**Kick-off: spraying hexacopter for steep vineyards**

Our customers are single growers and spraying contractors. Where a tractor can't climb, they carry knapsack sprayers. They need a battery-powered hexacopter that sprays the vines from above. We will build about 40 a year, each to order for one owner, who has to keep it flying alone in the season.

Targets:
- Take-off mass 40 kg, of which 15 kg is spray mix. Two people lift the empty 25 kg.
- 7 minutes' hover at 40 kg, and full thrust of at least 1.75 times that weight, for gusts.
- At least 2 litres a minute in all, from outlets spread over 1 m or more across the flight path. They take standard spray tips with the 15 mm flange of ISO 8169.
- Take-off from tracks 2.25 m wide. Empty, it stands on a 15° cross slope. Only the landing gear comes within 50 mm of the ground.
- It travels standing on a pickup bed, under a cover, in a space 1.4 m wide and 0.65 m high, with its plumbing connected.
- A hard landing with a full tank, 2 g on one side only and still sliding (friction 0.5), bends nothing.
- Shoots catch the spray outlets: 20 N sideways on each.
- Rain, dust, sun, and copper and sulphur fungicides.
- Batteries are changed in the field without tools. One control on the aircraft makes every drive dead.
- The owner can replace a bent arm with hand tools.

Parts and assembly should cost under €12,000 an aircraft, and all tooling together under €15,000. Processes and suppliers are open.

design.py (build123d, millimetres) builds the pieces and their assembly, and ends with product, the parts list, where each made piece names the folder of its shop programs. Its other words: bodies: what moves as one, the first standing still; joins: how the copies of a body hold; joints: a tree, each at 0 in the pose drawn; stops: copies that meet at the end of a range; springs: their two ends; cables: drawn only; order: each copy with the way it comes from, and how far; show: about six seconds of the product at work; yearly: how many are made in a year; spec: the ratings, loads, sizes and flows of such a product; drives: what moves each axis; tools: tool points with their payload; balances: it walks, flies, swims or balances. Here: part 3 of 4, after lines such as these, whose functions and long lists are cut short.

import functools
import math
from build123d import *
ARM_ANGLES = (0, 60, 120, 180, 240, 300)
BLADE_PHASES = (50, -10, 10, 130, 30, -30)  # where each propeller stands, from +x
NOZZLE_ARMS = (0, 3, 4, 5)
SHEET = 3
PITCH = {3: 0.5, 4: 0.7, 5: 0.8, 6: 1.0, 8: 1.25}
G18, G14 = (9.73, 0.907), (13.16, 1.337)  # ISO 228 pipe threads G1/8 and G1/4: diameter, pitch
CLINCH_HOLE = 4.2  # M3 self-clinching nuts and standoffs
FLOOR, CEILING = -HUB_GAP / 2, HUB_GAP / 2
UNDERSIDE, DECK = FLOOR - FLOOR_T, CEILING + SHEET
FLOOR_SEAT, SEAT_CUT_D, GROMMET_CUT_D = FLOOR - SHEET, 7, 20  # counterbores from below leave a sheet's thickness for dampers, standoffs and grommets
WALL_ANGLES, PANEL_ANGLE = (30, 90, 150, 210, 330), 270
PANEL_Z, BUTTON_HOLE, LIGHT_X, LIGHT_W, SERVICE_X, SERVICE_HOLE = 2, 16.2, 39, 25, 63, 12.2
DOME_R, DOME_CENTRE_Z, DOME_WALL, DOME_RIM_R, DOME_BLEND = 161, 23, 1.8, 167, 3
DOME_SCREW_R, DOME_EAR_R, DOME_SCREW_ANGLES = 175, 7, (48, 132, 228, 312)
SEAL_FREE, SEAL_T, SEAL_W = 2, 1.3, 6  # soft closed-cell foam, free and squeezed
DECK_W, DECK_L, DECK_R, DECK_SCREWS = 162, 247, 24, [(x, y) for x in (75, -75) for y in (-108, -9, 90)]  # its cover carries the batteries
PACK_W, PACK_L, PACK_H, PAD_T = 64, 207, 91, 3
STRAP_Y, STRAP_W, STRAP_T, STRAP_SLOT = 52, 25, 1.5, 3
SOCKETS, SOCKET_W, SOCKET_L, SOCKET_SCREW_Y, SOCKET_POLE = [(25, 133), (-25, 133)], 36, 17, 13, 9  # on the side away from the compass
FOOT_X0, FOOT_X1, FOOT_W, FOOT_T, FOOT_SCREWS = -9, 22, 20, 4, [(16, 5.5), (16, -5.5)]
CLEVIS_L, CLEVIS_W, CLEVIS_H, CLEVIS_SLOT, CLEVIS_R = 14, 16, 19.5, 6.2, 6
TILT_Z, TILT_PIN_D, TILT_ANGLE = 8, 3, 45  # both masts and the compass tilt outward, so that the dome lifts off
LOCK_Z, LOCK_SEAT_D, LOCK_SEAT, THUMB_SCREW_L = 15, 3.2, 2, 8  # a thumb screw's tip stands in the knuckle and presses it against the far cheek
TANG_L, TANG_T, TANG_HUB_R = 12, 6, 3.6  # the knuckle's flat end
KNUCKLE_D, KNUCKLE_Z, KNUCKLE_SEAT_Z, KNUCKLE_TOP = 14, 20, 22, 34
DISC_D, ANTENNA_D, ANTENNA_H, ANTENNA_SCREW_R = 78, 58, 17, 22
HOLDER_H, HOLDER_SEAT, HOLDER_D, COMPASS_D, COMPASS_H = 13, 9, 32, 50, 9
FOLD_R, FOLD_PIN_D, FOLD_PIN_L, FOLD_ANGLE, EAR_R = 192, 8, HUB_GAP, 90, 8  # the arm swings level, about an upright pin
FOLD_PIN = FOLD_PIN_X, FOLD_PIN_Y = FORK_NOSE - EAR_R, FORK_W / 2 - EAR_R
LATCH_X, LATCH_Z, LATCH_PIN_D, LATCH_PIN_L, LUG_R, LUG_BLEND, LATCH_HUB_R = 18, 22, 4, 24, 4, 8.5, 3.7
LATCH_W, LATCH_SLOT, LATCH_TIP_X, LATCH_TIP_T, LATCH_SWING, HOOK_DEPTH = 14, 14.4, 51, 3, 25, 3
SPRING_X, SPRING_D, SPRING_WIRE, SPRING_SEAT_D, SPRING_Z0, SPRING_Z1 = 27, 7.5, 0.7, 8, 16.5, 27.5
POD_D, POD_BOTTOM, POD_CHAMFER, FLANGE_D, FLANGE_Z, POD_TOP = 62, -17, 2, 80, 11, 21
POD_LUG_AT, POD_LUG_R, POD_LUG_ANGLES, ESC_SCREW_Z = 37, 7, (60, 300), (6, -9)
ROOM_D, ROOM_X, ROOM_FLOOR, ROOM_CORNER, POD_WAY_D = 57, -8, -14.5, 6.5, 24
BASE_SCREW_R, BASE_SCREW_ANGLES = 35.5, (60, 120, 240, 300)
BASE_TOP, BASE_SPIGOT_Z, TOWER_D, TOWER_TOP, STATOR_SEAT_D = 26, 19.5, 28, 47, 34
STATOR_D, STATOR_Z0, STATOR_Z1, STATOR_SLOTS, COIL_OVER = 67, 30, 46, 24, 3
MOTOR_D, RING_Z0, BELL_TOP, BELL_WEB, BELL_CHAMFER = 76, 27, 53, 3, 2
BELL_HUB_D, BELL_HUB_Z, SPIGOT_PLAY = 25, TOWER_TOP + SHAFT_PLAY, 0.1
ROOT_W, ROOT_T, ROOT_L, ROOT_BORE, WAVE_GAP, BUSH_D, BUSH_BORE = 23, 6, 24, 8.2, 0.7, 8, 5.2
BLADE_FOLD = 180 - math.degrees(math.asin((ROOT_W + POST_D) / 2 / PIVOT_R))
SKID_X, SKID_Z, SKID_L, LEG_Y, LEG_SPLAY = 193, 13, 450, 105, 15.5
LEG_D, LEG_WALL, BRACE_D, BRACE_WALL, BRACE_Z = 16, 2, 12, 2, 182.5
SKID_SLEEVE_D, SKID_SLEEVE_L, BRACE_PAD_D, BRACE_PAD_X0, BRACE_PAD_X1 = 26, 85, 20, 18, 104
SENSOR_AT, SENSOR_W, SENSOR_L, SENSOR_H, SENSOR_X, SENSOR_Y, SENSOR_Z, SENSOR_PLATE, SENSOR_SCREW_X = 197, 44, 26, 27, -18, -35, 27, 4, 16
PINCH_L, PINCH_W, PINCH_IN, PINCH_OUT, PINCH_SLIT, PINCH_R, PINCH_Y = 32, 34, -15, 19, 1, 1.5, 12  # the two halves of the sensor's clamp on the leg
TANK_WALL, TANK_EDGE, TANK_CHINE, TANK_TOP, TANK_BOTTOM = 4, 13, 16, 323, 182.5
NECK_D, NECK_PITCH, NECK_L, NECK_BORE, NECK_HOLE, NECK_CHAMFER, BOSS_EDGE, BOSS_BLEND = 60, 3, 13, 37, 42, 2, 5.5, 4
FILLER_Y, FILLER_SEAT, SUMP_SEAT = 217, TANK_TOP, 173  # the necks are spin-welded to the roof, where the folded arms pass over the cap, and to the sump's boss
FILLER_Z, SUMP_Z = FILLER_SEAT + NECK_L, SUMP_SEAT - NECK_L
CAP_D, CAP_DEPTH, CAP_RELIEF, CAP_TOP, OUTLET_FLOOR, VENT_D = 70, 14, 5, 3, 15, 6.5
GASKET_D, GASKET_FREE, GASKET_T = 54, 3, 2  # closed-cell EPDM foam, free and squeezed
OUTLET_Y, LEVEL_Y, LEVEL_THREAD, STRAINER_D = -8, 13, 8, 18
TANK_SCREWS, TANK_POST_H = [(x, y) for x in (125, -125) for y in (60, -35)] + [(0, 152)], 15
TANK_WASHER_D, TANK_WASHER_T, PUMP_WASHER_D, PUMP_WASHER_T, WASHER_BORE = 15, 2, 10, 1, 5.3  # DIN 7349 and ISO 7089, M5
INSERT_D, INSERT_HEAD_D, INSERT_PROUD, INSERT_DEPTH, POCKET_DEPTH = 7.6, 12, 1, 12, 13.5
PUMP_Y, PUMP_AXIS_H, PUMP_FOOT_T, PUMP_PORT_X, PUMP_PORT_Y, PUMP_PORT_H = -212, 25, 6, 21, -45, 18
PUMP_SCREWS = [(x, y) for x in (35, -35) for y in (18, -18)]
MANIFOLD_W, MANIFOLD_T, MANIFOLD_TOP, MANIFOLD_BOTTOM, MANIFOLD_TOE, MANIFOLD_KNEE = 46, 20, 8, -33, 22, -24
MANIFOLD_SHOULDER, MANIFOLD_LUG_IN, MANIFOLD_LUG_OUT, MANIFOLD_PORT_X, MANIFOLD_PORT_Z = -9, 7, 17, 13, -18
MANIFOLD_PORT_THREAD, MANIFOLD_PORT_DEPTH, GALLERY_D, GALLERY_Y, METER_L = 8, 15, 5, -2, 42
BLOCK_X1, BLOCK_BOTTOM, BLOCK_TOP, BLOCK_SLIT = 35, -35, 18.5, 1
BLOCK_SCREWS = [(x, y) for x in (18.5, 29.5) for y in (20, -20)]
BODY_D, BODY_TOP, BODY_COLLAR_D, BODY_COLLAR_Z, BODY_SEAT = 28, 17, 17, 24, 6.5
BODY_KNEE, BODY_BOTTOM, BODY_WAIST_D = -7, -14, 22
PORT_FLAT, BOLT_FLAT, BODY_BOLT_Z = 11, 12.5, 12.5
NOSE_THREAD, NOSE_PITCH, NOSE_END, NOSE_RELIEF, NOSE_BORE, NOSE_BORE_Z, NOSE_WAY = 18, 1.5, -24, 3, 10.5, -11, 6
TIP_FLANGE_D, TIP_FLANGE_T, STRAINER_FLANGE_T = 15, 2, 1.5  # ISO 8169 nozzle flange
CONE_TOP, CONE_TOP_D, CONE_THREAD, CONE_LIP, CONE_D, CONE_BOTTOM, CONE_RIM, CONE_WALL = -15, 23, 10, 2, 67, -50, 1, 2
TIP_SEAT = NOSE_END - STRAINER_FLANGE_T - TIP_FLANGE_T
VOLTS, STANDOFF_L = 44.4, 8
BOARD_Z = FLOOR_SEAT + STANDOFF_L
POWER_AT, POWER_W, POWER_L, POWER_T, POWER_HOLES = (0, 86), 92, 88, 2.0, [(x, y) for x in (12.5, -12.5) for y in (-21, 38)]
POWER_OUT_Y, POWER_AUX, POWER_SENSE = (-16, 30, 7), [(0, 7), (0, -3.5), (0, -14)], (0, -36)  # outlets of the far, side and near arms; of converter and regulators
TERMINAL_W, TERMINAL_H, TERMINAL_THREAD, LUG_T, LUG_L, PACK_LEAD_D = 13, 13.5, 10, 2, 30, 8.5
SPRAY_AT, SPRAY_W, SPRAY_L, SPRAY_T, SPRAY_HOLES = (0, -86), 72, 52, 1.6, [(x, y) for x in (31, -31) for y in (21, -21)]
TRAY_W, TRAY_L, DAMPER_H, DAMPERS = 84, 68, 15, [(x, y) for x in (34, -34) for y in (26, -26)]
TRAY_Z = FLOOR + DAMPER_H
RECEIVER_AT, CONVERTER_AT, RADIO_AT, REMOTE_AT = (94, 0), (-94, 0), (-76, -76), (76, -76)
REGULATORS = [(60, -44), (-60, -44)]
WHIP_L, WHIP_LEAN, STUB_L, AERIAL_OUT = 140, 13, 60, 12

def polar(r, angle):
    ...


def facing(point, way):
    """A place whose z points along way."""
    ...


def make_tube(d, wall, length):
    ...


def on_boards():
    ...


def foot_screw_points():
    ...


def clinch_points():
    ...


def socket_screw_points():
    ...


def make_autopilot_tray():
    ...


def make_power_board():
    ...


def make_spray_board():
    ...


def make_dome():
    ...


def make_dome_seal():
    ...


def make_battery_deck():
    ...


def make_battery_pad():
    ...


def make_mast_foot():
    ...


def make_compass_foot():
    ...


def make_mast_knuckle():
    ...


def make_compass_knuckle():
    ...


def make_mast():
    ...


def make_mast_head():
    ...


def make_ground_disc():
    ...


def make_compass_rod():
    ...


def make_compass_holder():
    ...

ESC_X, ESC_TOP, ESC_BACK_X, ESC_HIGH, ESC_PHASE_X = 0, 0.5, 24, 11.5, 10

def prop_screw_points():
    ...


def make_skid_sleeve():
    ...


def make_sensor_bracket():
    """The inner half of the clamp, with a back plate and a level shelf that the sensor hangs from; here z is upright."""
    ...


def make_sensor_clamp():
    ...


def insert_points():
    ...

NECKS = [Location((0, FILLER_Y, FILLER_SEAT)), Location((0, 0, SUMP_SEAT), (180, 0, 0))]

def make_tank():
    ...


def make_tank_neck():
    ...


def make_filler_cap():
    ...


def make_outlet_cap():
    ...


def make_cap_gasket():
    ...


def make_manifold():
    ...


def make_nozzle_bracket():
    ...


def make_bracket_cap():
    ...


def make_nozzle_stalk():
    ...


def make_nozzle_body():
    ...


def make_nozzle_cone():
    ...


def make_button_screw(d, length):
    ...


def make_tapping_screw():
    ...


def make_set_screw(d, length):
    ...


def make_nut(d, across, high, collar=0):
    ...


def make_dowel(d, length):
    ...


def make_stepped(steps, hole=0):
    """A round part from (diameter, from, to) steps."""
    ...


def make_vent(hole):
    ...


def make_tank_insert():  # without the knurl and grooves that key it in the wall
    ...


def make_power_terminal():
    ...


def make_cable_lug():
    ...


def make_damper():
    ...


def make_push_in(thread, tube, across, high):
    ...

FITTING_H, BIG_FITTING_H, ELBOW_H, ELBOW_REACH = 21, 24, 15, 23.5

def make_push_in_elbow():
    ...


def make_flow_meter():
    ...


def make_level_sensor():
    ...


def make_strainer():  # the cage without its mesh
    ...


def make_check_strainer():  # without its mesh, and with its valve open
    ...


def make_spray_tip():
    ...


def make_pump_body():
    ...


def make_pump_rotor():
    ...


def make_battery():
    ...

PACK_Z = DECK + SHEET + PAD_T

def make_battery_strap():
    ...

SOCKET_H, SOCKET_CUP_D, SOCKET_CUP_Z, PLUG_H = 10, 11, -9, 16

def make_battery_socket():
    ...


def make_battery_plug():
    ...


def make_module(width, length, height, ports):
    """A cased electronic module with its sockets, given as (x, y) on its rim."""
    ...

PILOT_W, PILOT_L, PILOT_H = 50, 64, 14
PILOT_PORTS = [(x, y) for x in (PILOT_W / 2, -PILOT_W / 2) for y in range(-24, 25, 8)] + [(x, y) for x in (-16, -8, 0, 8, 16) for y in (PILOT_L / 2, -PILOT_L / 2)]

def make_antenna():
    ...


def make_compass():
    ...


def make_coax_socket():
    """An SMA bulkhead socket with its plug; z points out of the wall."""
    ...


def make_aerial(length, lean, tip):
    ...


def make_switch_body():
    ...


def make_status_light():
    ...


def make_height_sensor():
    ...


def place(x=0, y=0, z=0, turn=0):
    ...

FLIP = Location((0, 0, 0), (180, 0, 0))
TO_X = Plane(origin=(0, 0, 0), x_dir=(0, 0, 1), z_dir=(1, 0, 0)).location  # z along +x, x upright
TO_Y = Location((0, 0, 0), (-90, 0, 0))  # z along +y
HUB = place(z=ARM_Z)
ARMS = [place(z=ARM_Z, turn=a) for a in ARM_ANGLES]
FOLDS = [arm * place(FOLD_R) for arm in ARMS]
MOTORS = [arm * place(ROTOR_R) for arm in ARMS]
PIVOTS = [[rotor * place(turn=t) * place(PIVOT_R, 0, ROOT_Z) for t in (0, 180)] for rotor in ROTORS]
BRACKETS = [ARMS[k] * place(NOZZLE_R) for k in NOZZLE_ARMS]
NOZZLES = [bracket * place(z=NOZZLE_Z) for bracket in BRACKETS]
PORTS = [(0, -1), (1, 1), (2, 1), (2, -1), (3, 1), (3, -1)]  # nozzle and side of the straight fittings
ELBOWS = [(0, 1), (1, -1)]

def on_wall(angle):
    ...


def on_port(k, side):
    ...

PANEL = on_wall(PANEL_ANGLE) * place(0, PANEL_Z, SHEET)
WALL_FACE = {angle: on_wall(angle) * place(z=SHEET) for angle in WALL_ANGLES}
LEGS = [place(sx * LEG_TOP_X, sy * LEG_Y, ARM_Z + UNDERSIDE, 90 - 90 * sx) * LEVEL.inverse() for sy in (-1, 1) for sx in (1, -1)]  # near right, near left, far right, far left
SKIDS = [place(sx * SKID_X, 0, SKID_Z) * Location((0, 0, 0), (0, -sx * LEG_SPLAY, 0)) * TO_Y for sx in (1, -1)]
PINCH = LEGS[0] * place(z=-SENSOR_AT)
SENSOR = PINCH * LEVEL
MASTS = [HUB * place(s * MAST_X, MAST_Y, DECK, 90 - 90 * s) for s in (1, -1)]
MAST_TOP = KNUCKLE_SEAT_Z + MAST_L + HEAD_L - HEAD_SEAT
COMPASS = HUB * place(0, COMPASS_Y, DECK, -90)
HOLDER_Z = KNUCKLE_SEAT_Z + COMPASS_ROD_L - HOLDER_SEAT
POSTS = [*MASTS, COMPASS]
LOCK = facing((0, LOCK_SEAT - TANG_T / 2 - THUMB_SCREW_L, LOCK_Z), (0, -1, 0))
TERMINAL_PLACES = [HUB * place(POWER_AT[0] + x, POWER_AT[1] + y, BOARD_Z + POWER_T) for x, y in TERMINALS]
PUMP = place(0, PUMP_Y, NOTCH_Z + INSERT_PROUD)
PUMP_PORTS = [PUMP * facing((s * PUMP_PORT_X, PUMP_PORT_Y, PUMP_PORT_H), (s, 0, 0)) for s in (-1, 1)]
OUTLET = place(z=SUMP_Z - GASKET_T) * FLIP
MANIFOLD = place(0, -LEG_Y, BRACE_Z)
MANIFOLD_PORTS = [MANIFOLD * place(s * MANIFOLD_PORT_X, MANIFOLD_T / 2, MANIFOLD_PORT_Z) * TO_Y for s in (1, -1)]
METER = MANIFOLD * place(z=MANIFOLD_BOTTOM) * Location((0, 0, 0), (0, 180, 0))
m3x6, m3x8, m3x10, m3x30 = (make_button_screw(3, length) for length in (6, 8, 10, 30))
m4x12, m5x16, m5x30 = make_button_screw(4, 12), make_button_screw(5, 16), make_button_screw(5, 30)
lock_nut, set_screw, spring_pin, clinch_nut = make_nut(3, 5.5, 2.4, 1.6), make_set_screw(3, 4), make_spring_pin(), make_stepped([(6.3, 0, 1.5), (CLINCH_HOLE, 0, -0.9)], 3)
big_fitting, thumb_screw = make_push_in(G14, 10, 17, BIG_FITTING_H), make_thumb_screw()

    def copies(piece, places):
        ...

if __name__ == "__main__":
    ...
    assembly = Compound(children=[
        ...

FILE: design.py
        *copies(make_skid_sleeve(), [skid * place(z=z) for skid in SKIDS for z in (-SKID_L / 2, SKID_L / 2 - SKID_SLEEVE_L)]),  # Skid sleeve
        SENSOR * make_sensor_bracket(),  # Sensor bracket-1
        SENSOR * place(SENSOR_X, SENSOR_Y, SENSOR_Z - SENSOR_PLATE) * make_height_sensor(),  # Height sensor-1
        *copies(m3x8, [SENSOR * place(SENSOR_X + s * SENSOR_SCREW_X, SENSOR_Y, SENSOR_Z) for s in (1, -1)]),  # Sensor screw, locking patch
        PINCH * make_sensor_clamp(),  # Sensor clamp-1
        *copies(make_tapping_screw(), [PINCH * facing((PINCH_OUT, s * PINCH_Y, 0), (1, 0, 0)) for s in (1, -1)]),  # Pinch screw

        place() * make_tank(),  # Tank-1
        *copies(make_tank_neck(), NECKS),  # Tank neck
        *copies(make_tank_insert(), [place(*p) for p in insert_points()]),  # Tank insert
        *copies(make_stepped([(TANK_WASHER_D, 0, TANK_POST_H)], WASHER_BORE), [place(x, y, TANK_TOP + INSERT_PROUD) for x, y in TANK_SCREWS]),  # Tank post
        *copies(make_stepped([(TANK_WASHER_D, 0, TANK_WASHER_T)], WASHER_BORE), [HUB * place(x, y, FLOOR) for x, y in TANK_SCREWS]),  # Tank washer
        *copies(m5x30, [HUB * place(x, y, FLOOR + TANK_WASHER_T) for x, y in TANK_SCREWS]),  # Tank screw, locking patch
        place(0, FILLER_Y, FILLER_Z + GASKET_T) * make_filler_cap(),  # Filler cap-1
        place(0, FILLER_Y, FILLER_Z + GASKET_T + CAP_TOP) * make_vent(VENT_D),  # Cap vent-1
        *copies(make_cap_gasket(), [place(0, FILLER_Y, FILLER_Z + GASKET_T) * FLIP, place(z=SUMP_Z - GASKET_T)]),  # Cap gasket
        OUTLET * make_outlet_cap(),  # Outlet cap-1
        place(0, OUTLET_Y, SUMP_Z - GASKET_T) * make_strainer(),  # Strainer-1
        OUTLET * place(0, -LEVEL_Y, OUTLET_FLOOR) * make_level_sensor(),  # Level sensor-1
        OUTLET * place(0, -OUTLET_Y, OUTLET_FLOOR) * big_fitting,  # Outlet fitting-1
        PUMP * make_pump_body(),  # Pump body-1
        PUMP * make_pump_rotor(),  # Pump rotor-1
        *copies(make_stepped([(PUMP_WASHER_D, 0, PUMP_WASHER_T)], WASHER_BORE), [PUMP * place(x, y, PUMP_FOOT_T) for x, y in PUMP_SCREWS]),  # Pump washer
        *copies(m5x16, [PUMP * place(x, y, PUMP_FOOT_T + PUMP_WASHER_T) for x, y in PUMP_SCREWS]),  # Pump screw, locking patch
        *copies(big_fitting, PUMP_PORTS),  # Pump fitting
        MANIFOLD * make_manifold(),  # Manifold-1
        MANIFOLD * place(MANIFOLD_W / 2, GALLERY_Y, MANIFOLD_PORT_Z) * TO_X * make_set_screw(6, 6),  # Gallery plug, thread sealant-1
        *copies(set_screw, [MANIFOLD * facing((s * (MANIFOLD_LUG_IN + MANIFOLD_LUG_OUT) / 2, -BRACE_D / 2 - 4, 0), (0, -1, 0)) for s in (1, -1)]),  # Manifold set screw, thread lock
        METER * make_flow_meter(),  # Flow meter-1
        *copies(make_push_in(G18, 8, 14, FITTING_H), [*MANIFOLD_PORTS, *[on_port(*p) for p in PORTS]]),  # Hose fitting
        *copies(make_push_in_elbow(), [on_port(*p) for p in ELBOWS]),  # Hose elbow

        *copies(make_nozzle_bracket(), BRACKETS),  # Nozzle bracket
        *copies(make_bracket_cap(), BRACKETS),  # Bracket cap
        *copies(make_tapping_screw(), [b * place(x, y, BLOCK_TOP) for b in BRACKETS for x, y in BLOCK_SCREWS]),  # Bracket screw
        *copies(make_nozzle_stalk(), [n * place(z=BODY_SEAT) for n in NOZZLES]),  # Nozzle stalk
        *copies(make_nozzle_body(), NOZZLES),  # Nozzle body
        *copies(m3x30, [n * place(BOLT_FLAT, 0, BODY_BOLT_Z) * TO_X for n in NOZZLES]),  # Nozzle bolt
        *copies(lock_nut, [n * place(-BOLT_FLAT, 0, BODY_BOLT_Z) * TO_X * FLIP for n in NOZZLES]),  # Nozzle nut
        *copies(make_check_strainer(), [n * place(z=TIP_SEAT + TIP_FLANGE_T) for n in NOZZLES]),  # Check strainer
        *copies(make_spray_tip(), [n * place(z=TIP_SEAT) for n in NOZZLES]),  # Spray tip
        *copies(make_nozzle_cone(), NOZZLES),  # Nozzle cone

        *copies(make_tube(CLINCH_HOLE, 0.6, STANDOFF_L), [HUB * place(x, y, FLOOR_SEAT) for x, y in on_boards()]),  # Board standoff
        HUB * place(*POWER_AT, BOARD_Z) * make_power_board(),  # Power board-1
        *copies(make_power_terminal(), TERMINAL_PLACES),  # Power terminal
        *copies(make_cable_lug(), [t * place(z=TERMINAL_H) for t in TERMINAL_PLACES]),  # Cable lug

        *copies(make_button_screw(6, 10), [t * place(z=TERMINAL_H + LUG_T) for t in TERMINAL_PLACES]),  # Lug screw, thread lock
        HUB * place(*SPRAY_AT, BOARD_Z) * make_spray_board(),  # Spray board-1
        *copies(m3x6, [HUB * place(x, y, BOARD_Z + (POWER_T if y > 0 else SPRAY_T)) for x, y in on_boards()]),  # Board screw, thread lock
        *copies(make_damper(), [HUB * place(x, y, FLOOR) for x, y in DAMPERS]),  # Damper
        *copies(m3x6, [HUB * place(x, y, FLOOR_SEAT) * FLIP for x, y in DAMPERS] + [HUB * place(x, y, TRAY_Z + SHEET) for x, y in DAMPERS]),  # Damper screw, thread lock
        HUB * place(z=TRAY_Z) * make_autopilot_tray(),  # Autopilot tray-1
        HUB * place(z=TRAY_Z + SHEET) * make_module(PILOT_W, PILOT_L, PILOT_H, PILOT_PORTS),  # Autopilot-1
        HUB * place(*RECEIVER_AT, FLOOR) * make_module(60, 48, 13, [(-30, 0), (10, 24), (20, 24)]),  # Satellite receiver-1
        HUB * place(*CONVERTER_AT, FLOOR) * make_module(60, 44, 16, [(30, 10), (30, -10)]),  # Converter-1
        *copies(make_module(32, 20, 9, [(16, 0), (-16, 0), (10, 10), (-10, 10)]), [HUB * place(x, y, FLOOR) for x, y in REGULATORS]),  # Avionics regulator
        HUB * place(*RADIO_AT, FLOOR) * make_module(44, 26, 10, [(22, 0), (-22, 0)]),  # Telemetry radio-1
        HUB * place(*REMOTE_AT, FLOOR) * make_module(44, 24, 10, [(22, 0), (-22, 0)]),  # Remote receiver-1
        WALL_FACE[210] * make_aerial(WHIP_L, WHIP_LEAN, 5),  # Whip aerial-1
        WALL_FACE[330] * make_aerial(STUB_L, 0, 5.5),  # Stub aerial-1
        *copies(make_coax_socket(), [WALL_FACE[30], WALL_FACE[150]]),  # Antenna socket
        *copies(make_nut(6.35, 8, 2), [on_wall(a) * FLIP for a in (210, 330, 30, 150)]),  # Aerial nut
        PANEL * make_switch_body(),  # Safety switch-1
        PANEL * make_stepped([(12, -2, 4)]),  # Safety button-1
        PANEL * place(z=-SHEET) * FLIP * make_nut(16, 18, 3),  # Switch nut-1
        PANEL * place(LIGHT_X) * make_status_light(),  # Status light-1
        PANEL * place(SERVICE_X) * make_stepped([(16, 0, 2), (14, 0, 9), (12, 0, -12)]),  # Service socket-1
        PANEL * place(SERVICE_X, 0, -SHEET) * FLIP * make_nut(12, 14, 3),  # Service nut-1

        HUB * place(z=DECK) * make_battery_deck(),  # Battery deck-1
        *copies(m3x8, [HUB * place(x, y, DECK + SHEET) for x, y in DECK_SCREWS]),  # Deck screw, thread lock
        HUB * place(z=DECK + SHEET) * make_battery_pad(),  # Battery pad-1
        *copies(make_battery(), [HUB * place(s * PACK_W / 2, 0, PACK_Z) for s in (1, -1)]),  # Battery
        *copies(make_battery_strap(), [HUB * place(0, s * STRAP_Y) for s in (1, -1)]),  # Battery strap
        *copies(make_battery_socket(), [HUB * place(x, y, CEILING) for x, y in SOCKETS]),  # Battery socket
        *copies(m3x6, [HUB * place(x, y, DECK) for x, y in socket_screw_points()]),  # Socket screw, locking patch
        *copies(make_battery_plug(), [HUB * place(x, y, CEILING + SOCKET_H) for x, y in SOCKETS]),  # Battery plug
        HUB * place(z=DECK) * make_dome_seal(),  # Dome seal-1
        HUB * place(z=DECK + SEAL_T) * make_dome(),  # Dome-1
        *copies(thumb_screw, [HUB * place(*polar(DOME_SCREW_R, a), DECK + SEAL_T + DOME_WALL) for a in DOME_SCREW_ANGLES]),  # Dome screw

        *copies(make_mast_foot(), MASTS),  # Mast foot
        COMPASS * make_compass_foot(),  # Compass foot-1
        *copies(m3x10, [HUB * place(x, y, DECK + FOOT_T) for x, y in foot_screw_points()]),  # Foot screw, thread lock
        *copies(make_dowel(TILT_PIN_D, CLEVIS_W), [p * place(0, -CLEVIS_W / 2, TILT_Z) * TO_Y for p in POSTS]),  # Tilt pin
        *copies(thumb_screw, [p * LOCK for p in POSTS]),  # Tilt screw
        *copies(make_mast_knuckle(), MASTS),  # Mast knuckle
        *copies(make_mast(), [m * place(z=KNUCKLE_SEAT_Z) for m in MASTS]),  # Mast
        *copies(make_mast_head(), [m * place(z=MAST_TOP) for m in MASTS]),  # Mast head
        *copies(make_ground_disc(), [m * place(z=MAST_TOP) for m in MASTS]),  # Ground disc
        *copies(make_antenna(), [m * place(z=MAST_TOP + SHEET) for m in MASTS]),  # Antenna
        *copies(m3x10, [m * place(*polar(ANTENNA_SCREW_R, a), MAST_TOP - SHEET) * FLIP for m in MASTS for a in range(45, 360, 90)]),  # Antenna screw, locking patch
        COMPASS * make_compass_knuckle(),  # Compass knuckle-1
        COMPASS * place(z=KNUCKLE_SEAT_Z) * make_compass_rod(),  # Compass rod-1
        COMPASS * place(z=HOLDER_Z) * make_compass_holder(),  # Compass holder-1
        COMPASS * place(z=HOLDER_Z + HOLDER_H) * make_compass(),  # Compass-1
    ])


# ================================================================ the product
ALUMINIUM, BLACK, BRIGHT = "aluminium 6061-T6", "black anodised", "aluminium"
MOTOR_UNIT = "brushless outrunner motor 6716 for multirotors, with its bearings, 24 slots, 28 poles, 170 KV, 44.4 V, 75 A peak, sensorless"
PUMP_UNIT = "diaphragm pump 12 V 45 W, 3.5 l/min, 5 bar, with pressure switch and suppressed motor"
SWITCH_UNIT = "panel push button 16 mm, square bezel, latching, two poles, IP65, 3 A"
SERVICE_UNIT = "circular service socket 12 mm, 4 pins, with dust cap and nut"


def made(name, material, finish, **more):
    return {name: {"folder": name.lower().replace(" ", "_"), "material": material, "finish": finish, **more}}


def standard(size, *names):
    return {name: {"bought": size, "finish": "stainless steel"} for name in names}


def bought(name, what, material, finish, grams, **more):
    return {name: {"bought": what, "material": material, "finish": finish, "grams": grams, **more}}


def thread(male, d, pitch, z0, z1, x=0, y=0):
    return {"male": male, "d": d, "pitch": pitch, "from": [x, y, z0], "to": [x, y, z1]}


CAP_THREAD = [thread(False, NECK_D, NECK_PITCH, -CAP_DEPTH, -CAP_RELIEF)]
PUMP_THREADS = [{"male": False, "d": G14[0], "pitch": G14[1], "from": [s * PUMP_PORT_X, PUMP_PORT_Y, PUMP_PORT_H], "to": [s * (PUMP_PORT_X - 9), PUMP_PORT_Y, PUMP_PORT_H]} for s in (1, -1)]

PIECES = {name: entry for some in (
    *[made(name, ALUMINIUM, BLACK) for name in ("Bottom plate", "Top plate", "Side wall", "Panel", "Battery deck", "Autopilot tray", "Arm tube", "Motor pod", "Leg socket", "Brace",
                                                "Nozzle stalk", "Compass foot", "Compass knuckle", "Compass holder")],
    *[made(name, "aluminium 7075-T6", BLACK) for name in ("Mast", "Leg", "Skid", "Latch lever")],
    *[made(name, ALUMINIUM, BLACK) for name in ("Plate spacer", "Hinge fork", "Hinge sleeve", "Propeller seat", "Blade hub", "Blade clamp", "Mast foot", "Mast knuckle", "Mast head")],
    *[made(name, "PA12", "black plastic") for name in ("Brace tee", "Skid tee", "Sensor bracket", "Sensor clamp", "Nozzle bracket", "Bracket cap")],
    *[made(name, "foam", "black rubber") for name in ("Dome seal", "Cap gasket", "Brace pad", "Battery pad")],
    *[made(name, "FR4", "green") for name in ("Power board", "Spray board")],
    made("Blade bush", "stainless steel 303", "stainless steel"),
    made("Manifold", "stainless steel 316", "stainless steel"),  # copper sprays would pit aluminium
    made("Compass rod", "stainless steel 316", "black paint"),  # not magnetic
    made("Ground disc", ALUMINIUM, "gold anodised"),
    made("Latch spring", "stainless steel 304", "stainless steel"),
    made("Dome", "ASA", "#e8203c plastic"),
    made("Tank", "HDPE", "#eef1f2 plastic"),
    made("Tank neck", "HDPE", "#eef1f2 plastic", threads=[thread(True, NECK_D, NECK_PITCH, NECK_L, 0)]),
    made("Filler cap", "acetal (POM)", "white plastic", threads=CAP_THREAD),
    made("Outlet cap", "acetal (POM)", "#8d9296 plastic", threads=CAP_THREAD),
    made("Nozzle body", "acetal (POM)", "black plastic", threads=[thread(True, NOSE_THREAD, NOSE_PITCH, NOSE_END, BODY_BOTTOM - NOSE_RELIEF)]),
    made("Nozzle cone", "acetal (POM)", "#23282f plastic", threads=[thread(False, NOSE_THREAD, NOSE_PITCH, CONE_TOP, CONE_TOP - CONE_THREAD)]),
    made("Skid sleeve", "foam", "#ee5566 rubber"),

    standard("ISO7380 M4x12", "Spacer screw, thread lock", "Fork screw, thread lock", "Leg screw, thread lock"),
    standard("ISO7380 M3x6", "Board screw, thread lock", "Socket screw, locking patch", "Damper screw, thread lock"),
    standard("ISO7380 M3x8", "Sensor screw, locking patch", "Deck screw, thread lock"), standard("ISO7380 M3x10", "Antenna screw, locking patch", "Foot screw, thread lock"),
    standard("ISO7380 M3x30", "Nozzle bolt"), standard("ISO4762 M3x40", "Pod bolt, thread lock"), standard("ISO10642 M3x6", "Controller screw, thread lock"),
    standard("ISO7380 M5x16", "Pump screw, locking patch", "Blade screw, thread lock"), standard("ISO7380 M5x30", "Tank screw, locking patch"), standard("ISO7380 M6x10", "Lug screw, thread lock"),
    standard("ISO4762 M3x14", "Motor screw, thread lock", "Sleeve bolt, thread lock"), standard("ISO4762 M3x25", "Propeller screw, thread lock"), standard("TAPPING 3.5x32", "Bracket screw", "Pinch screw"),
    standard("ISO4026 M3x4", "Manifold set screw, thread lock"), standard("ISO4026 M3x5", "Sleeve set screw, thread lock"),
    standard("ISO4026 M6x6", "Gallery plug, thread sealant"), standard("ISO10511 M3", "Nozzle nut"), standard("ISO7089 M5", "Pump washer"),
    *[bought(name, f"hardened dowel pin {d} m6 x {length}, stainless C1, ISO 8734{more}", "stainless steel 420, hardened", "stainless steel", grams)
      for name, d, length, grams, more in (("Hinge pin", FOLD_PIN_D, FOLD_PIN_L, 15.5, ", gauged not over length"), ("Latch pin", LATCH_PIN_D, LATCH_PIN_L, 2.3, ""), ("Tilt pin", TILT_PIN_D, CLEVIS_W, 0.9, ""))],
    standard("CLINCH M3", "Clinch nut"), standard(f"STANDOFF M3x{STANDOFF_L}", "Board standoff"),
    *[bought(name, "slotted spring pin ISO 8752 3 x 20, heavy duty, stainless", "stainless spring steel 301", "stainless steel", 0.7) for name in ("Leg pin", "Skid pin")],
    bought("Tank washer", "heavy washer DIN7349 M5, 15 x 2, stainless", "stainless steel 304", "stainless steel", 2.5),
    bought("Wave washer", "light wave spring washer 15 x 8.4, free height 1.6, 60 N at 0.7, stainless", "stainless spring steel 301", "stainless steel", 0.3, flexible=True),
    *[bought(f"Blade {hand}", f"folding propeller blade 24 x 10 in, {hand}, carbon laminate, balanced in pairs, root 6 with an 8.2 eye, 7000 rpm", "carbon fibre laminate", "#26282b plastic", 48) for hand in ("CCW", "CW")],
    bought("Cable bush", "nylon cable bush 16 x 13 x 20, with rounded mouths", "PA6", "black plastic", 1.5),
    bought("Lead seal", "slit three-hole sealing insert for a 16 mm bore, two leads of 4.2 and one of 2.5", "rubber EPDM", "black rubber", 3.6),
    bought("Tank post", "aluminium round spacer M5 x 15, plain, outside 15, black anodised", "aluminium", BLACK, 6.3),
    *[bought(name, "knurled thumb screw M3 x 8, low, head 12 x 2.5, with locking patch", "stainless steel 303", "stainless steel", 2.5, threads=[thread(True, 3, 0.5, 0, -THUMB_SCREW_L)]) for name in ("Dome screw", "Tilt screw")],
    bought("Tank insert", "headed heat-set insert M5, knurl 8 x 12, head 12 x 1, stainless", "stainless steel 303", "stainless steel", 3.2, threads=[thread(False, 5, 0.8, INSERT_PROUD, -INSERT_DEPTH)]),
    bought("Damper", "silicone gel mount 12 x 15 M3, two tapped holes, 1 N/mm", "silicone", "black rubber", 3.5, threads=[thread(False, 3, 0.5, 0, 4), thread(False, 3, 0.5, DAMPER_H, DAMPER_H - 4)]),
    bought("Floor grommet", "slit membrane grommet for a 14 mm hole, 14 x 11, 3 mm panel", "rubber EPDM", "black rubber", 0.7, flexible=True),
    bought("Small grommet", "slit membrane grommet for an 8.5 mm hole, 8.5 x 5.5, 3 mm panel", "rubber EPDM", "black rubber", 0.4, flexible=True),
    bought("Breather", "snap-in membrane vent plug for a 6.5 mm hole, IP67", "TPE", "black rubber", 0.5),
    bought("Cap vent", "snap-in two-way duckbill and umbrella valve for a 6.5 mm hole, lets air in from 5 mbar and out from 30 mbar", "rubber FKM", "black rubber", 0.7),

    bought("Motor stator", MOTOR_UNIT, "aluminium base with laminated silicon steel", BLACK, 310, threads=[thread(False, 3, 0.5, POD_TOP, BASE_TOP, *polar(BASE_SCREW_R, a)) for a in BASE_SCREW_ANGLES]),
    bought("Motor windings", MOTOR_UNIT, "copper, varnished", "copper", 115),
    bought("Motor rotor", MOTOR_UNIT, "steel ring and shaft, aluminium bell, neodymium magnets", BLACK, 175, threads=[thread(False, 3, 0.5, BELL_TOP, BELL_HUB_Z, x, y) for x, y in prop_screw_points()]),
    bought("Speed controller", "potted brushless speed controller 12S, 50 V, 80 A, sensorless, with active braking and bullet sockets", "potted circuit board", "#1d4f8f plastic", 70,
           threads=[{"male": False, "d": 3, "pitch": 0.5, "from": [ROOM_D / 2, 0, z], "to": [ESC_BACK_X, 0, z]} for z in ESC_SCREW_Z]),
    bought("Battery", "lithium polymer battery pack 12S, 44.4 V, 11 Ah, 488 Wh, 25 C, with protection, output switch on an enable lead, balancer and thermistor", "lithium polymer cells", "#9aa0a6 plastic", 2650),
    bought("Battery strap", "hook-and-loop battery strap 25 mm with buckle", "fabric", "black fabric", 18, flexible=True),
    bought("Battery socket", "keyed anti-spark panel socket, 2 poles and 2 signal pins, 10 mm contacts, 250 A", "PA6-GF30", "#d9a514 plastic", 38, threads=[thread(False, 3, 0.5, 0, -4, 0, s * SOCKET_SCREW_Y) for s in (1, -1)]),
    bought("Battery plug", "keyed anti-spark cable plug, 2 poles and 2 signal pins, 10 mm contacts, 250 A", "PA6-GF30", "#c0281e plastic", 34),
    bought("Power terminal", "board terminal block M6, 13 x 13, 25 pins, 250 A, tinned", "brass", "tin", 17, threads=[thread(False, 6, 1, TERMINAL_H, TERMINAL_H - TERMINAL_THREAD)]),
    bought("Cable lug", "tubular crimp lug 16 mm2, M6, tinned", "copper", "tin", 7),
    bought("Autopilot", "autopilot module with IMU and barometer, lands level with one rotor out, two supply inputs, 5 V, 3 W", "ABS", "#e56a1b plastic", 60),
    bought("Satellite receiver", "dual-antenna RTK GNSS receiver module, 5 V, 2 W", "aluminium", "#7c8794 paint", 60),
    bought("Converter", "potted DC converter 30 to 60 V in, 12 V 15 A out, current-limited", "aluminium", BRIGHT, 110),
    bought("Avionics regulator", "potted DC converter 12 to 60 V in, 5 V 4 A out", "aluminium", BRIGHT, 14),
    bought("Telemetry radio", "telemetry radio module 868 MHz, 5 V, 1 W", "ABS", "black plastic", 22),
    bought("Remote receiver", "remote control receiver 2.4 GHz, 5 V, 0.5 W", "ABS", "black plastic", 14),
    bought("Whip aerial", "whip aerial 868 MHz on a right-angled SMA bulkhead socket", "PC", "black plastic", 20, threads=[thread(True, 6.35, 0.706, 0, -9)]),
    bought("Stub aerial", "stub aerial 2.4 GHz on a right-angled SMA bulkhead socket", "PC", "black plastic", 12, threads=[thread(True, 6.35, 0.706, 0, -9)]),
    bought("Antenna socket", "sealed SMA bulkhead socket on a pigtail, with the antenna lead's plug", "stainless steel 303", "stainless steel", 7, threads=[thread(True, 6.35, 0.706, 0, -9)]),
    bought("Aerial nut", "SMA panel nut 1/4-36", "stainless steel 303", "stainless steel", 0.4, threads=[thread(False, 6.35, 0.706, 0, 2)]),
    bought("Antenna", "active GNSS patch antenna 58 x 17, IP67, four M3 holes", "ASA", "white plastic", 105, threads=[thread(False, 3, 0.5, 0, 6.5, *polar(ANTENNA_SCREW_R, a)) for a in range(45, 360, 90)]),
    bought("Compass", "compass module 50 x 9, sealed, 5 V", "ASA", "white plastic", 28),
    bought("Height sensor", "lidar height sensor, 12 m, IP65, 5 V, 0.6 W", "PC", "black plastic", 40, threads=[thread(False, 3, 0.5, 0, -5.5, s * SENSOR_SCREW_X) for s in (1, -1)]),
    bought("Safety switch", SWITCH_UNIT, "PA6-GF30", "#3a4448 plastic", 12, threads=[thread(True, 16, 1, 0, -15)]),
    bought("Safety button", SWITCH_UNIT, "stainless steel 304", "#55656c plastic", 2.3),
    bought("Switch nut", SWITCH_UNIT, "stainless steel 304", "stainless steel", 2.4, threads=[thread(False, 16, 1, 0, 3)]),
    bought("Status light", "status light module 25 x 25, 5 V, 0.5 W", "PC", "#9fbfa4 plastic", 8),
    bought("Service socket", SERVICE_UNIT, "PA6-GF30", "black plastic", 7, threads=[thread(True, 12, 1, 0, -12)]),
    bought("Service nut", SERVICE_UNIT, "stainless steel 304", "stainless steel", 1.3, threads=[thread(False, 12, 1, 0, 3)]),

    bought("Pump body", PUMP_UNIT, "PP-GF30", "black plastic", 400, threads=PUMP_THREADS),
    bought("Pump rotor", PUMP_UNIT, "steel and copper", "steel", 130),
    bought("Pump fitting", "push-in fitting G1/4, 10 mm tube, straight, 10 bar, acetal", "acetal (POM)", "#1f8fe0 plastic", 6, threads=[thread(True, *G14, 0, -7)]),
    bought("Outlet fitting", "push-in fitting G1/4, 10 mm tube, straight, 10 bar, stainless", "stainless steel 316", "stainless steel", 24, threads=[thread(True, *G14, 0, -7)]),
    # In the acetal nozzle bodies the fittings seal on their O-rings at 1.5 N m, a fifth of what strips the thread.
    bought("Hose fitting", "push-in fitting G1/8, 8 mm tube, straight, 10 bar, stainless", "stainless steel 316", "stainless steel", 16, threads=[thread(True, *G18, 0, -6)]),
    bought("Hose elbow", "push-in elbow G1/8, 8 mm tube, swivelling, 10 bar", "PBT-GF30", "black plastic", 14, threads=[thread(True, *G18, 0, -6)]),
    bought("Flow meter", "turbine flow meter G1/4 to 10 mm tube, 0.3 to 6 l/min, Hall output, 5 V", "acetal (POM)", "#6f777c plastic", 18, threads=[thread(True, *G14, 0, -7)]),
    bought("Level sensor", "optical liquid level sensor M8 x 1 with a long probe, 5 V", "PPSU", "black plastic", 5, threads=[thread(True, LEVEL_THREAD, 1, 0, -OUTLET_FLOOR)]),
    bought("Strainer", "suction strainer G1/4, 18 x 30, 50 mesh", "PP", "#2d6fc0 plastic", 3, threads=[thread(True, *G14, 0, -7)]),
    bought("Check strainer", "nozzle strainer 80 mesh with anti-drip check valve and FKM gasket", "PP", "#d9c21b plastic", 2),
    bought("Spray tip", "ceramic hollow-cone spray tip 80-015, 0.6 l/min at 3 bar", "acetal (POM)", "#2f9a45 plastic", 2),
) for name, entry in some.items()}


def of(name, k, each=1):
    """The copies of a piece that belong to arm, leg or nozzle k."""
    return [f"{name}-{k * each + i + 1}" for i in range(each)]


def one(name, k):
    return f"{name}-{k + 1}"


def every(name, count, first=0):
    return [one(name, k) for k in range(first, first + count)]


def point(where, x=0, y=0, z=0):
    return [round(v, 3) for v in (where * place(x, y, z)).position]


def way(where, x=0, y=0, z=0):
    return [round(b - a, 5) for a, b in zip(where.position, (where * place(x, y, z)).position)]


def blades(k):
    return of("Blade CW" if k % 2 else "Blade CCW", k // 2, 2)


def nozzle_fittings(n):
    return [one("Hose fitting", 2 + i) for i, (k, _) in enumerate(PORTS) if k == n] + [one("Hose elbow", i) for i, (k, _) in enumerate(ELBOWS) if k == n]


def nozzle_copies(n):
    single = ("Nozzle bracket", "Bracket cap", "Nozzle stalk", "Nozzle body", "Nozzle bolt", "Nozzle nut", "Check strainer", "Spray tip", "Nozzle cone")
    return [one(name, n) for name in single] + of("Bracket screw", n, 4) + nozzle_fittings(n)


ABOVE, BELOW = [0, 0, 1], [0, 0, -1]
SIX = range(1, 7)
STOWED_ROTORS = {f"rotor {k + 1}": (a + 90 - phase) * (-1) ** k for k, (a, phase) in enumerate(zip(ARM_ANGLES, BLADE_PHASES))}  # each clamp across its arm
STOWED_BLADES = {f"blade {n}{side}": angle for n in SIX for side, angle in (("a", 87), ("b", -87))}  # both blades along it
bodies, joins, joints, stops, springs, drives = {"frame": ["Bottom plate-1"]}, [], [], [], [], []

for k, (fold, motor) in enumerate(zip(FOLDS, MOTORS)):
    n, across = k + 1, way(fold, y=1)
    fork, sleeve, lever = one("Hinge fork", k), one("Hinge sleeve", k), one("Latch lever", k)
    bodies[f"arm {n}"] = [one(name, k) for name in ("Hinge sleeve", "Cable bush", "Latch pin", "Latch spring", "Arm tube", "Sleeve set screw, thread lock", "Motor pod", "Pod bolt, thread lock", "Speed controller",
                                                    "Motor stator", "Motor windings")]
    bodies[f"arm {n}"] += of("Sleeve bolt, thread lock", k, 3) + of("Controller screw, thread lock", k, 2)
    bodies[f"arm {n}"] += of("Motor screw, thread lock", k, 4) + (nozzle_copies(NOZZLE_ARMS.index(k)) if k in NOZZLE_ARMS else [])
    bodies[f"latch {n}"] = [lever]
    bodies[f"rotor {n}"] = [one(name, k) for name in ("Motor rotor", "Propeller seat", "Blade hub", "Blade clamp")]
    bodies[f"rotor {n}"] += of("Propeller screw, thread lock", k, 4) + [c for name in ("Blade bush", "Wave washer", "Blade screw, thread lock") for c in of(name, k, 2)]
    joins += [[one(a, k), one(b, k), how] for a, b, how in (
        ("Hinge pin", "Hinge fork", "press"), ("Lead seal", "Hinge fork", "press"), ("Cable bush", "Hinge sleeve", "glue"), ("Latch pin", "Hinge sleeve", "press"), ("Arm tube", "Hinge sleeve", "clamp"),
        ("Arm tube", "Motor pod", "glue"))]
    ahead = (k + 1) % 6 + 1
    joints += [
        # The aircraft stays on its skids. The arm swings level, and the latch locks it spread and folded. It passes the arm ahead once that is half folded, so all six
        # are folded in two rounds of 45 degrees with the blades stowed, starting at arm 4: then the hoses between the nozzles only slacken.
        {"name": f"fold {n}", "type": "hinge", "on": "frame", "moves": f"arm {n}", "at": point(fold, *FOLD_PIN), "axis": ABOVE, "range": [0, FOLD_ANGLE],
         "after": {f"latch {n}": LATCH_SWING, f"latch {ahead}": LATCH_SWING, f"fold {ahead}": FOLD_ANGLE / 2, **STOWED_ROTORS, **STOWED_BLADES}, "holds_by": [lever, fork]},
        {"name": f"latch {n}", "type": "hinge", "on": f"arm {n}", "moves": f"latch {n}", "at": point(fold, LATCH_X, 0, LATCH_Z), "axis": across, "range": [0, LATCH_SWING]},
        {"name": f"rotor {n}", "type": "hinge", "on": f"arm {n}", "moves": f"rotor {n}", "at": point(motor, z=STATOR_Z0), "axis": BELOW if k % 2 else ABOVE}]
    stops += [{"joint": f"fold {n}", "at": at, "between": [sleeve, fork]} for at in (0, FOLD_ANGLE)]
    stops += [{"joint": f"latch {n}", "at": 0, "between": [lever, fork]}, {"joint": f"latch {n}", "at": LATCH_SWING, "between": [lever, sleeve]}]
    springs += [{"copy": one("Latch spring", k), "from": [f"arm {n}", point(fold, SPRING_X, 0, SPRING_Z0)], "to": [f"latch {n}", point(fold, SPRING_X, 0, SPRING_Z1)]}]
    drives += [{"joint": f"rotor {n}", "by": [one("Motor stator", k), one("Motor rotor", k)], "rated": 2.4, "peak": 4.2, "speed": 6300 * 6, "brake": False}]
    for side, blade, washer, pivot in zip("ab", blades(k), of("Wave washer", k, 2), PIVOTS[k]):
        name = f"blade {n}{side}"
        bodies[name] = [blade]
        # The range of one blade alone; folded to the same side, the two meet at about 90 degrees
        joints += [{"name": name, "type": "hinge", "on": f"rotor {n}", "moves": name, "at": point(pivot, z=ROOT_T / 2), "axis": ABOVE, "range": [-round(BLADE_FOLD), round(BLADE_FOLD)], "holds_by": [washer, blade]}]
        stops += [{"joint": name, "at": s * round(BLADE_FOLD), "between": [blade, one("Blade hub", k)]} for s in (1, -1)]

POST_NAMES, FEET, KNUCKLES = ("mast 1", "mast 2", "compass"), [*every("Mast foot", 2), "Compass foot-1"], [*every("Mast knuckle", 2), "Compass knuckle-1"]
POST_TOPS = [[one(name, k) for name in ("Mast", "Mast head", "Ground disc", "Antenna")] + of("Antenna screw, locking patch", k, 4) for k in range(2)] + [["Compass rod-1", "Compass holder-1", "Compass-1"]]
UNLOCKED, SCREW_OUT = (360 * travel / PITCH[3] for travel in (LOCK_SEAT + 0.5, LOCK_SEAT + CLEVIS_W / 2 - TANG_T / 2))
for k, (name, where, foot, knuckle, top) in enumerate(zip(POST_NAMES, POSTS, FEET, KNUCKLES, POST_TOPS)):
    screw = one("Tilt screw", k)
    bodies |= {name: [knuckle, *top], f"{name} lock": [screw]}
    joins += [[one("Tilt pin", k), foot, "press"], [top[0], knuckle, "glue"], [top[0], top[1], "glue"]]
    joints += [{"name": f"{name} lock", "type": "screw", "on": "frame", "moves": f"{name} lock", "at": point(where * LOCK), "axis": way(where, y=-1), "pitch": PITCH[3], "range": [0, SCREW_OUT], "comes_out": True},
               {"name": f"{name} tilt", "type": "hinge", "on": "frame", "moves": name, "at": point(where, z=TILT_Z), "axis": way(where, y=1), "range": [0, TILT_ANGLE],
                "after": {f"{name} lock": UNLOCKED}, "holds_by": [screw, knuckle]}]
    stops += [{"joint": f"{name} tilt", "at": at, "between": [knuckle, foot]} for at in (0, TILT_ANGLE)] + [{"joint": f"{name} lock", "at": 0, "between": [screw, knuckle]}]

bodies |= {"pump shaft": ["Pump rotor-1"], "button": ["Safety button-1"]}
joints += [{"name": "pump", "type": "hinge", "on": "frame", "moves": "pump shaft", "at": point(PUMP, z=PUMP_AXIS_H), "axis": [0, 1, 0]},
           {"name": "button", "type": "slide", "on": "frame", "moves": "button", "at": point(PANEL), "axis": [0, 1, 0], "range": [0, 3]}]
drives += [{"joint": "pump", "by": ["Pump body-1", "Pump rotor-1"], "rated": 0.09, "peak": 0.3, "speed": 3600 * 6, "brake": False}]

for k in range(4):
    joins += [[one("Leg", k), one(name, k), "glue"] for name in ("Leg socket", "Brace tee", "Skid tee")]
    joins += [[one("Brace", k // 2), one("Brace tee", k), "glue"], [one("Brace pad", k), one("Brace", k // 2), "glue"], [one("Skid sleeve", k), one("Skid", k // 2), "press"]]
    joins += [[pin, one(name, k), "press"] for pin, fitting in zip(of("Leg pin", k, 2), ("Leg socket", "Brace tee")) for name in (fitting, "Leg")]
    joins += [[one("Skid pin", k), host, "press"] for host in (one("Skid", k % 2), one("Skid tee", k))]
    joins += [[one("Nozzle stalk", k), one("Nozzle bracket", k), "glue"]] + [[one(name, k), one("Arm tube", NOZZLE_ARMS[k]), "clamp"] for name in ("Nozzle bracket", "Bracket cap")]
for k in range(2):
    joins += [[one("Floor grommet", k), "Bottom plate-1", "snap"], [one("Tank neck", k), "Tank-1", "weld"]]
    joins += [[one("Battery plug", k), one("Battery socket", k), "press"]]  # held by its sprung contacts, and pulled by hand
    joins += [[one("Battery strap", k), pack, "tie"] for pack in ("Battery-1", "Battery-2")]  # drawn through its buckle and closed by hook and loop
# Each wall is bedded all round, tabs included, in polyurethane sealant, and the leads in the floor's grommets likewise
for k, wall in enumerate([*every("Side wall", 4), "Panel-1", "Side wall-5"]):
    joins += [[wall, host, "glue"] for host in ("Bottom plate-1", "Top plate-1", one("Hinge fork", k), one("Hinge fork", (k + 1) % 6))]
joins += [[copy, host, "press"] for name, host, count in (("Clinch nut", "Top plate-1", len(clinch_points())), ("Board standoff", "Bottom plate-1", 8)) for copy in every(name, count)]
joins += [[copy, "Tank-1", "press"] for copy in every("Tank insert", len(insert_points()))]  # pressed in hot
joins += [[copy, "Power board-1", "solder"] for copy in every("Power terminal", 4)]
joins += [[copy, "Bottom plate-1", "glue"] for copy in ("Satellite receiver-1", "Converter-1", *every("Avionics regulator", 2), "Telemetry radio-1", "Remote receiver-1")]  # adhesive tape, heat-conducting under the converters
joins += [["Autopilot-1", "Autopilot tray-1", "glue"]]  # adhesive tape
joins += [["Battery pad-1", "Battery deck-1", "glue"], ["Dome seal-1", "Top plate-1", "glue"], ["Status light-1", "Panel-1", "glue"],
          ["Compass-1", "Compass holder-1", "glue"], ["Small grommet-1", "Panel-1", "snap"], ["Breather-1", "Side wall-2", "snap"], ["Cap vent-1", "Filler cap-1", "snap"],
          ["Sensor bracket-1", "Leg-1", "clamp"], ["Sensor clamp-1", "Leg-1", "clamp"]]


# ---------------------------------------------------------------- order of assembly
def put(copies, side=None, travel=30, **more):
    return {"put": [copies] if isinstance(copies, str) else copies, **({"from": side, "travel": travel} if side else {}), **more}


def group(name, *steps):
    return {"group": name, "steps": list(steps)}


def arm_groups(k):
    n, out, across = k + 1, way(ARMS[k], x=1), way(ARMS[k], y=1)
    return [
        group(f"arm {n}", put(one("Hinge sleeve", k)), put(one("Cable bush", k), out, 65), put(one("Arm tube", k), out, 45), put(one("Sleeve set screw, thread lock", k), ABOVE, 15),
              put(of("Sleeve bolt, thread lock", k, 3), across, 25), put(one("Motor pod", k), out, 40), put(one("Pod bolt, thread lock", k), across, 50)),
        group(f"propeller {n}", put(one("Blade hub", k)), put(blades(k), ABOVE, 25), put(of("Blade bush", k, 2), ABOVE, 15), put(of("Wave washer", k, 2), ABOVE, 10),
              put(one("Blade clamp", k), ABOVE, 10), put(of("Blade screw, thread lock", k, 2), ABOVE, 20))]


def fit_arm(k):
    """The leads are threaded from the hub and plugged into the speed controller before the motor closes the pod."""
    out, across = way(ARMS[k], x=1), way(ARMS[k], y=1)
    return [put(one("Lead seal", k), out, 35), put(f"@arm {k + 1}", out), put(one("Hinge pin", k), ABOVE, 45), put(one("Latch spring", k), ABOVE, 15), put(one("Latch lever", k), ABOVE, 20), put(one("Latch pin", k), across, 35),
            put(one("Speed controller", k), ABOVE, 45), put(of("Controller screw, thread lock", k, 2), out, 20), put([one(f"Motor {part}", k) for part in ("stator", "windings", "rotor")], ABOVE, 15),
            put(of("Motor screw, thread lock", k, 4), BELOW, 40)]


def leg_frame(j):
    steps = [put(one("Brace", j))]
    if j == 0:
        steps += [put("Manifold-1", [1, 0, 0], 170), put(every("Manifold set screw, thread lock", 2), [0, -1, 0], 10), put("Gallery plug, thread sealant-1", [1, 0, 0], 12), put("Flow meter-1", BELOW, 15), put(every("Hose fitting", 2), [0, 1, 0], 15)]
    for k, side in ((2 * j, [1, 0, 0]), (2 * j + 1, [-1, 0, 0])):
        up, down = way(LEGS[k], z=1), way(LEGS[k], z=-1)
        steps += [put(one("Brace pad", k), side, 130), put(one("Brace tee", k), side, 25), put(one("Leg", k), up, 190), put(one("Leg socket", k), up, 60), put(of("Leg pin", k, 2), [0, 2 * j - 1, 0])]
        if k == 0:
            inward, outward = way(PINCH, x=-1), way(PINCH, x=1)
            steps += [put("Sensor bracket-1", inward, 20), put("Sensor clamp-1", outward, 20), put(every("Pinch screw", 2), outward, 35),
                      put("Height sensor-1", BELOW), put(every("Sensor screw, locking patch", 2), ABOVE, 12)]
        steps += [put(one("Skid tee", k), down, 40)]
    return group(("near", "far")[j] + " legs", *steps)


def nozzle_group(n):
    sides = [s for k, s in PORTS + ELBOWS if k == n]
    return group(f"nozzle {n + 1}", put(one("Nozzle bracket", n)), put(one("Nozzle stalk", n), BELOW, 50), put(one("Nozzle body", n), BELOW, 25),
                 put(one("Nozzle bolt", n), way(NOZZLES[n], x=1), 40), put(one("Nozzle nut", n), way(NOZZLES[n], x=-1), 10),
                 *[put(fitting, way(NOZZLES[n], y=s), 12) for fitting, s in zip(nozzle_fittings(n), sides)],
                 put(one("Check strainer", n), BELOW, 20), put(one("Spray tip", n), BELOW, 10), put(one("Nozzle cone", n), BELOW))


def wall_step(copies, angle, outside=True):
    return put(copies, way(on_wall(angle), z=1 if outside else -1))


order = [
    *[g for k in range(6) for g in arm_groups(k)], *[nozzle_group(n) for n in range(4)], leg_frame(0), leg_frame(1),
    group("outlet", put("Outlet cap-1"), put("Cap gasket-2", ABOVE, 20), put("Strainer-1", ABOVE, 25), put(["Level sensor-1", "Outlet fitting-1"], BELOW, 50)),
    group("tank", put("Tank-1"), put(every("Tank insert", len(insert_points())), ABOVE, 20), put("Tank neck-1", ABOVE, 10), put("Tank neck-2", BELOW, 10)),
    group("undercarriage", put("@tank"), put(["Pump body-1", "Pump rotor-1"], ABOVE, 70), put(every("Pump washer", 4), ABOVE, 10), put(every("Pump screw, locking patch", 4), ABOVE, 25),
          put("Pump fitting-1", [-1, 0, 0], 10), put("Pump fitting-2", [1, 0, 0], 10), put("@outlet", BELOW, 40), put("Cap gasket-1", ABOVE, 10), put("Filler cap-1", ABOVE, 20), put("Cap vent-1", ABOVE, 10),
          put("@near legs", [0, -1, 0], 240), put("@far legs", [0, 1, 0], 210), put(every("Skid", 2), [0, -1, 0], 380),
          *[put(one("Skid pin", k), way(LEGS[k], x=1)) for k in range(4)], put(["Skid sleeve-1", "Skid sleeve-3"], [0, -1, 0], 90), put(["Skid sleeve-2", "Skid sleeve-4"], [0, 1, 0], 90),
          put(every("Tank post", len(TANK_SCREWS)), ABOVE, 15)),
    group("panel", put("Panel-1"), wall_step(["Safety switch-1", "Safety button-1"], PANEL_ANGLE), wall_step(["Service socket-1", "Small grommet-1"], PANEL_ANGLE), wall_step(["Switch nut-1", "Service nut-1", "Status light-1"], PANEL_ANGLE, False)),
    group("lid", put("Top plate-1"), put(every("Clinch nut", len(clinch_points())), BELOW, 10), put(every("Battery socket", 2), BELOW, 15), put(every("Socket screw, locking patch", 4), ABOVE, 12),
          put(FEET, ABOVE, 10), put(every("Foot screw, thread lock", 6), ABOVE, 40), put("Dome seal-1", ABOVE, 45)),
    group("power board", put("Power board-1"), put(every("Power terminal", 4), ABOVE, 10)),
    group("deck", put("Battery deck-1"), put("Battery pad-1", ABOVE, 10)),
    *[group(f"mast {k + 1}", put(one("Mast head", k)), put(one("Mast", k), BELOW), put(one("Mast knuckle", k), BELOW, 20), put(one("Ground disc", k), ABOVE, 10), put(one("Antenna", k), ABOVE, 20),
            put(of("Antenna screw, locking patch", k, 4), BELOW, 15)) for k in range(2)],
    group("compass", put("Compass holder-1"), put("Compass rod-1", BELOW, 15), put("Compass knuckle-1", BELOW, 20), put("Compass-1", ABOVE, 10)),

    put("Bottom plate-1"), put(every("Board standoff", 8), BELOW, 15), put(every("Floor grommet", 2), BELOW, 10),

    put(every("Hinge fork", 6) + every("Plate spacer", 8) + every("Damper", 4), ABOVE, 10), put(every("Fork screw, thread lock", 24) + every("Spacer screw, thread lock", 8) + every("Damper screw, thread lock", 4), BELOW, 15),
    put("@undercarriage", BELOW, 20), put(every("Tank washer", len(TANK_SCREWS)), ABOVE, 10), put(every("Leg screw, thread lock", 16) + every("Tank screw, locking patch", len(TANK_SCREWS)), ABOVE, 60),
    put("@power board", ABOVE, 50), put(["Spray board-1", "Autopilot tray-1", "Satellite receiver-1", "Converter-1", *every("Avionics regulator", 2), "Telemetry radio-1", "Remote receiver-1"], ABOVE, 50),
    put(every("Board screw, thread lock", 8) + every("Damper screw, thread lock", 4, 4), ABOVE, 45), put("Autopilot-1", ABOVE),
    *[step for k in range(6) for step in fit_arm(k)],
    put(every("Side wall", 5), ABOVE, 55), put("@panel", ABOVE, 55),
    wall_step("Antenna socket-1", 30), wall_step("Aerial nut-3", 30, False), wall_step("Breather-1", 90), wall_step("Antenna socket-2", 150), wall_step("Aerial nut-4", 150, False),
    wall_step("Whip aerial-1", 210), wall_step("Aerial nut-1", 210, False), wall_step("Stub aerial-1", 330), wall_step("Aerial nut-2", 330, False),
    put("@lid", ABOVE, 40), put(every("Fork screw, thread lock", 24, 24) + every("Spacer screw, thread lock", 8, 8), ABOVE, 20),
    put(every("Cable lug", 4), ABOVE), put(every("Lug screw, thread lock", 4), ABOVE),
    *[put(f"@nozzle {n + 1}", BELOW, 35) for n in range(4)], put(every("Bracket cap", 4), ABOVE, 25), put(every("Bracket screw", 16), ABOVE),
    put(every("Propeller seat", 6), ABOVE, 10), *[put(f"@propeller {k + 1}", ABOVE, 10) for k in range(6)], put(every("Propeller screw, thread lock", 24), ABOVE),
    put("@deck", ABOVE, 15), put(every("Deck screw, thread lock", 6), ABOVE, 15), put("Battery-1", ABOVE), put("Battery-2", ABOVE),
    put(every("Battery strap", 2), in_place="threaded"),  # threaded through the deck before it is screwed down, and closed here
    put(every("Battery plug", 2), ABOVE, 15),
    put("Dome-1", ABOVE, 200), put(every("Dome screw", 4), ABOVE, 15),  # in use it lifts off with masts and compass tilted outward
    *[step for k, (name, where) in enumerate(zip(POST_NAMES, POSTS)) for step in (put(f"@{name}", ABOVE, 20), put(one("Tilt pin", k), way(where, y=-1), 20), put(one("Tilt screw", k), way(where, y=-1), 10))]]


# ---------------------------------------------------------------- cables and hoses
def cable(d, finish, *legs):
    """legs: (body, place, points...). A point is (x, y, z), or (x, y, z, direction) where the cable leaves a terminal or passes a hole."""
    spots = [(body, Vector(point(where, *p[:3])), Vector(way(where, *p[3])) if len(p) > 3 else None) for body, where, *points in legs for p in points]
    chords = [(b[1] - a[1]).normalized() for a, b in zip(spots, spots[1:])]
    headings = [given or before + after for (_, _, given), before, after in zip(spots, chords[:1] + chords, chords + chords[-1:])]
    return {"d": d, "finish": finish, "through": [[body, [round(v, 2) for v in at], [round(v, 4) for v in heading.normalized()]] for (body, at, _), heading in zip(spots, headings)]}


def in_hub(d, finish, *points):
    return cable(d, finish, ("frame", HUB, *points))


def beside(points, gap):
    """The points of a level run, moved sideways by gap."""
    runs = [Vector(b[0] - a[0], b[1] - a[1]).normalized() for a, b in zip(points[:1] + points, points[1:] + points[-1:])]
    return [(p[0] - gap * run.Y, p[1] + gap * run.X, *p[2:]) for p, run in zip(points, runs)]


def mirrored(points, side):
    return [(side * p[0], p[1], p[2], *[(side * h[0], h[1], h[2]) for h in p[3:]]) for p in points]


X, Y, Z, _X, _Y, _Z = (1, 0, 0), (0, 1, 0), (0, 0, 1), (-1, 0, 0), (0, -1, 0), (0, 0, -1)
WORLD, RED, DARK, GREY, PALE = place(), "red rubber", "black rubber", "grey rubber", "#e9ece6 plastic"
OUT_X, OUT_Z, PORT_Z = POWER_W / 2, BOARD_Z + POWER_T + 4, TRAY_Z + SHEET + PILOT_H / 2


def plug(board, socket, heading=Z, gap=0):
    """Where a lead leaves an upright socket on one of the two boards."""
    return board[0] + socket[0] + gap, board[1] + socket[1], BOARD_Z + POWER_T + 7, heading


# for the arms at 60, 0 and 300 degrees, and their mirror images: the supply's way from the power board, and the signal's from the autopilot
OUTLET_WAYS = [[(x, POWER_AT[1] + y, OUT_Z, X) for x in (OUT_X, OUT_X + 14)] for y in POWER_OUT_Y]
SUPPLY_WAYS = [OUTLET_WAYS[0] + [(73, 76, -3), (78, 90, 1), (72, 110, 1.5)],
               OUTLET_WAYS[1] + [(80, 107, -7), (98, 76, -4), (107, 36, 0), (120, 9, 1)],
               OUTLET_WAYS[2] + [(73, 87, -9), (78, 73, -8), (71, 40, -3), (68, -40, 2), (62, -84, 2)]]
SIGNAL_WAYS = [[(PILOT_W / 2, 24, PORT_Z, X), (46, 38, 15), (56, 85, 17)], [(PILOT_W / 2, 16, PORT_Z, X), (80, 12, 10)], [(PILOT_W / 2, -16, PORT_Z, X), (46, -36, 14), (54, -85, 12)]]
ARM_WAYS = [(1, 1), (0, 1), (0, -1), (1, -1), (2, -1), (2, 1)]
# for plus, minus and signal: where the twist starts, and y and z beside the pod's bolt and at the speed controller
ARM_ENDS = [(-30, (3.5, -6), (3.5, -6)), (210, (-3.5, -6), (-3.5, -6)), (90, (0, 4.5), (0, -1.5))]
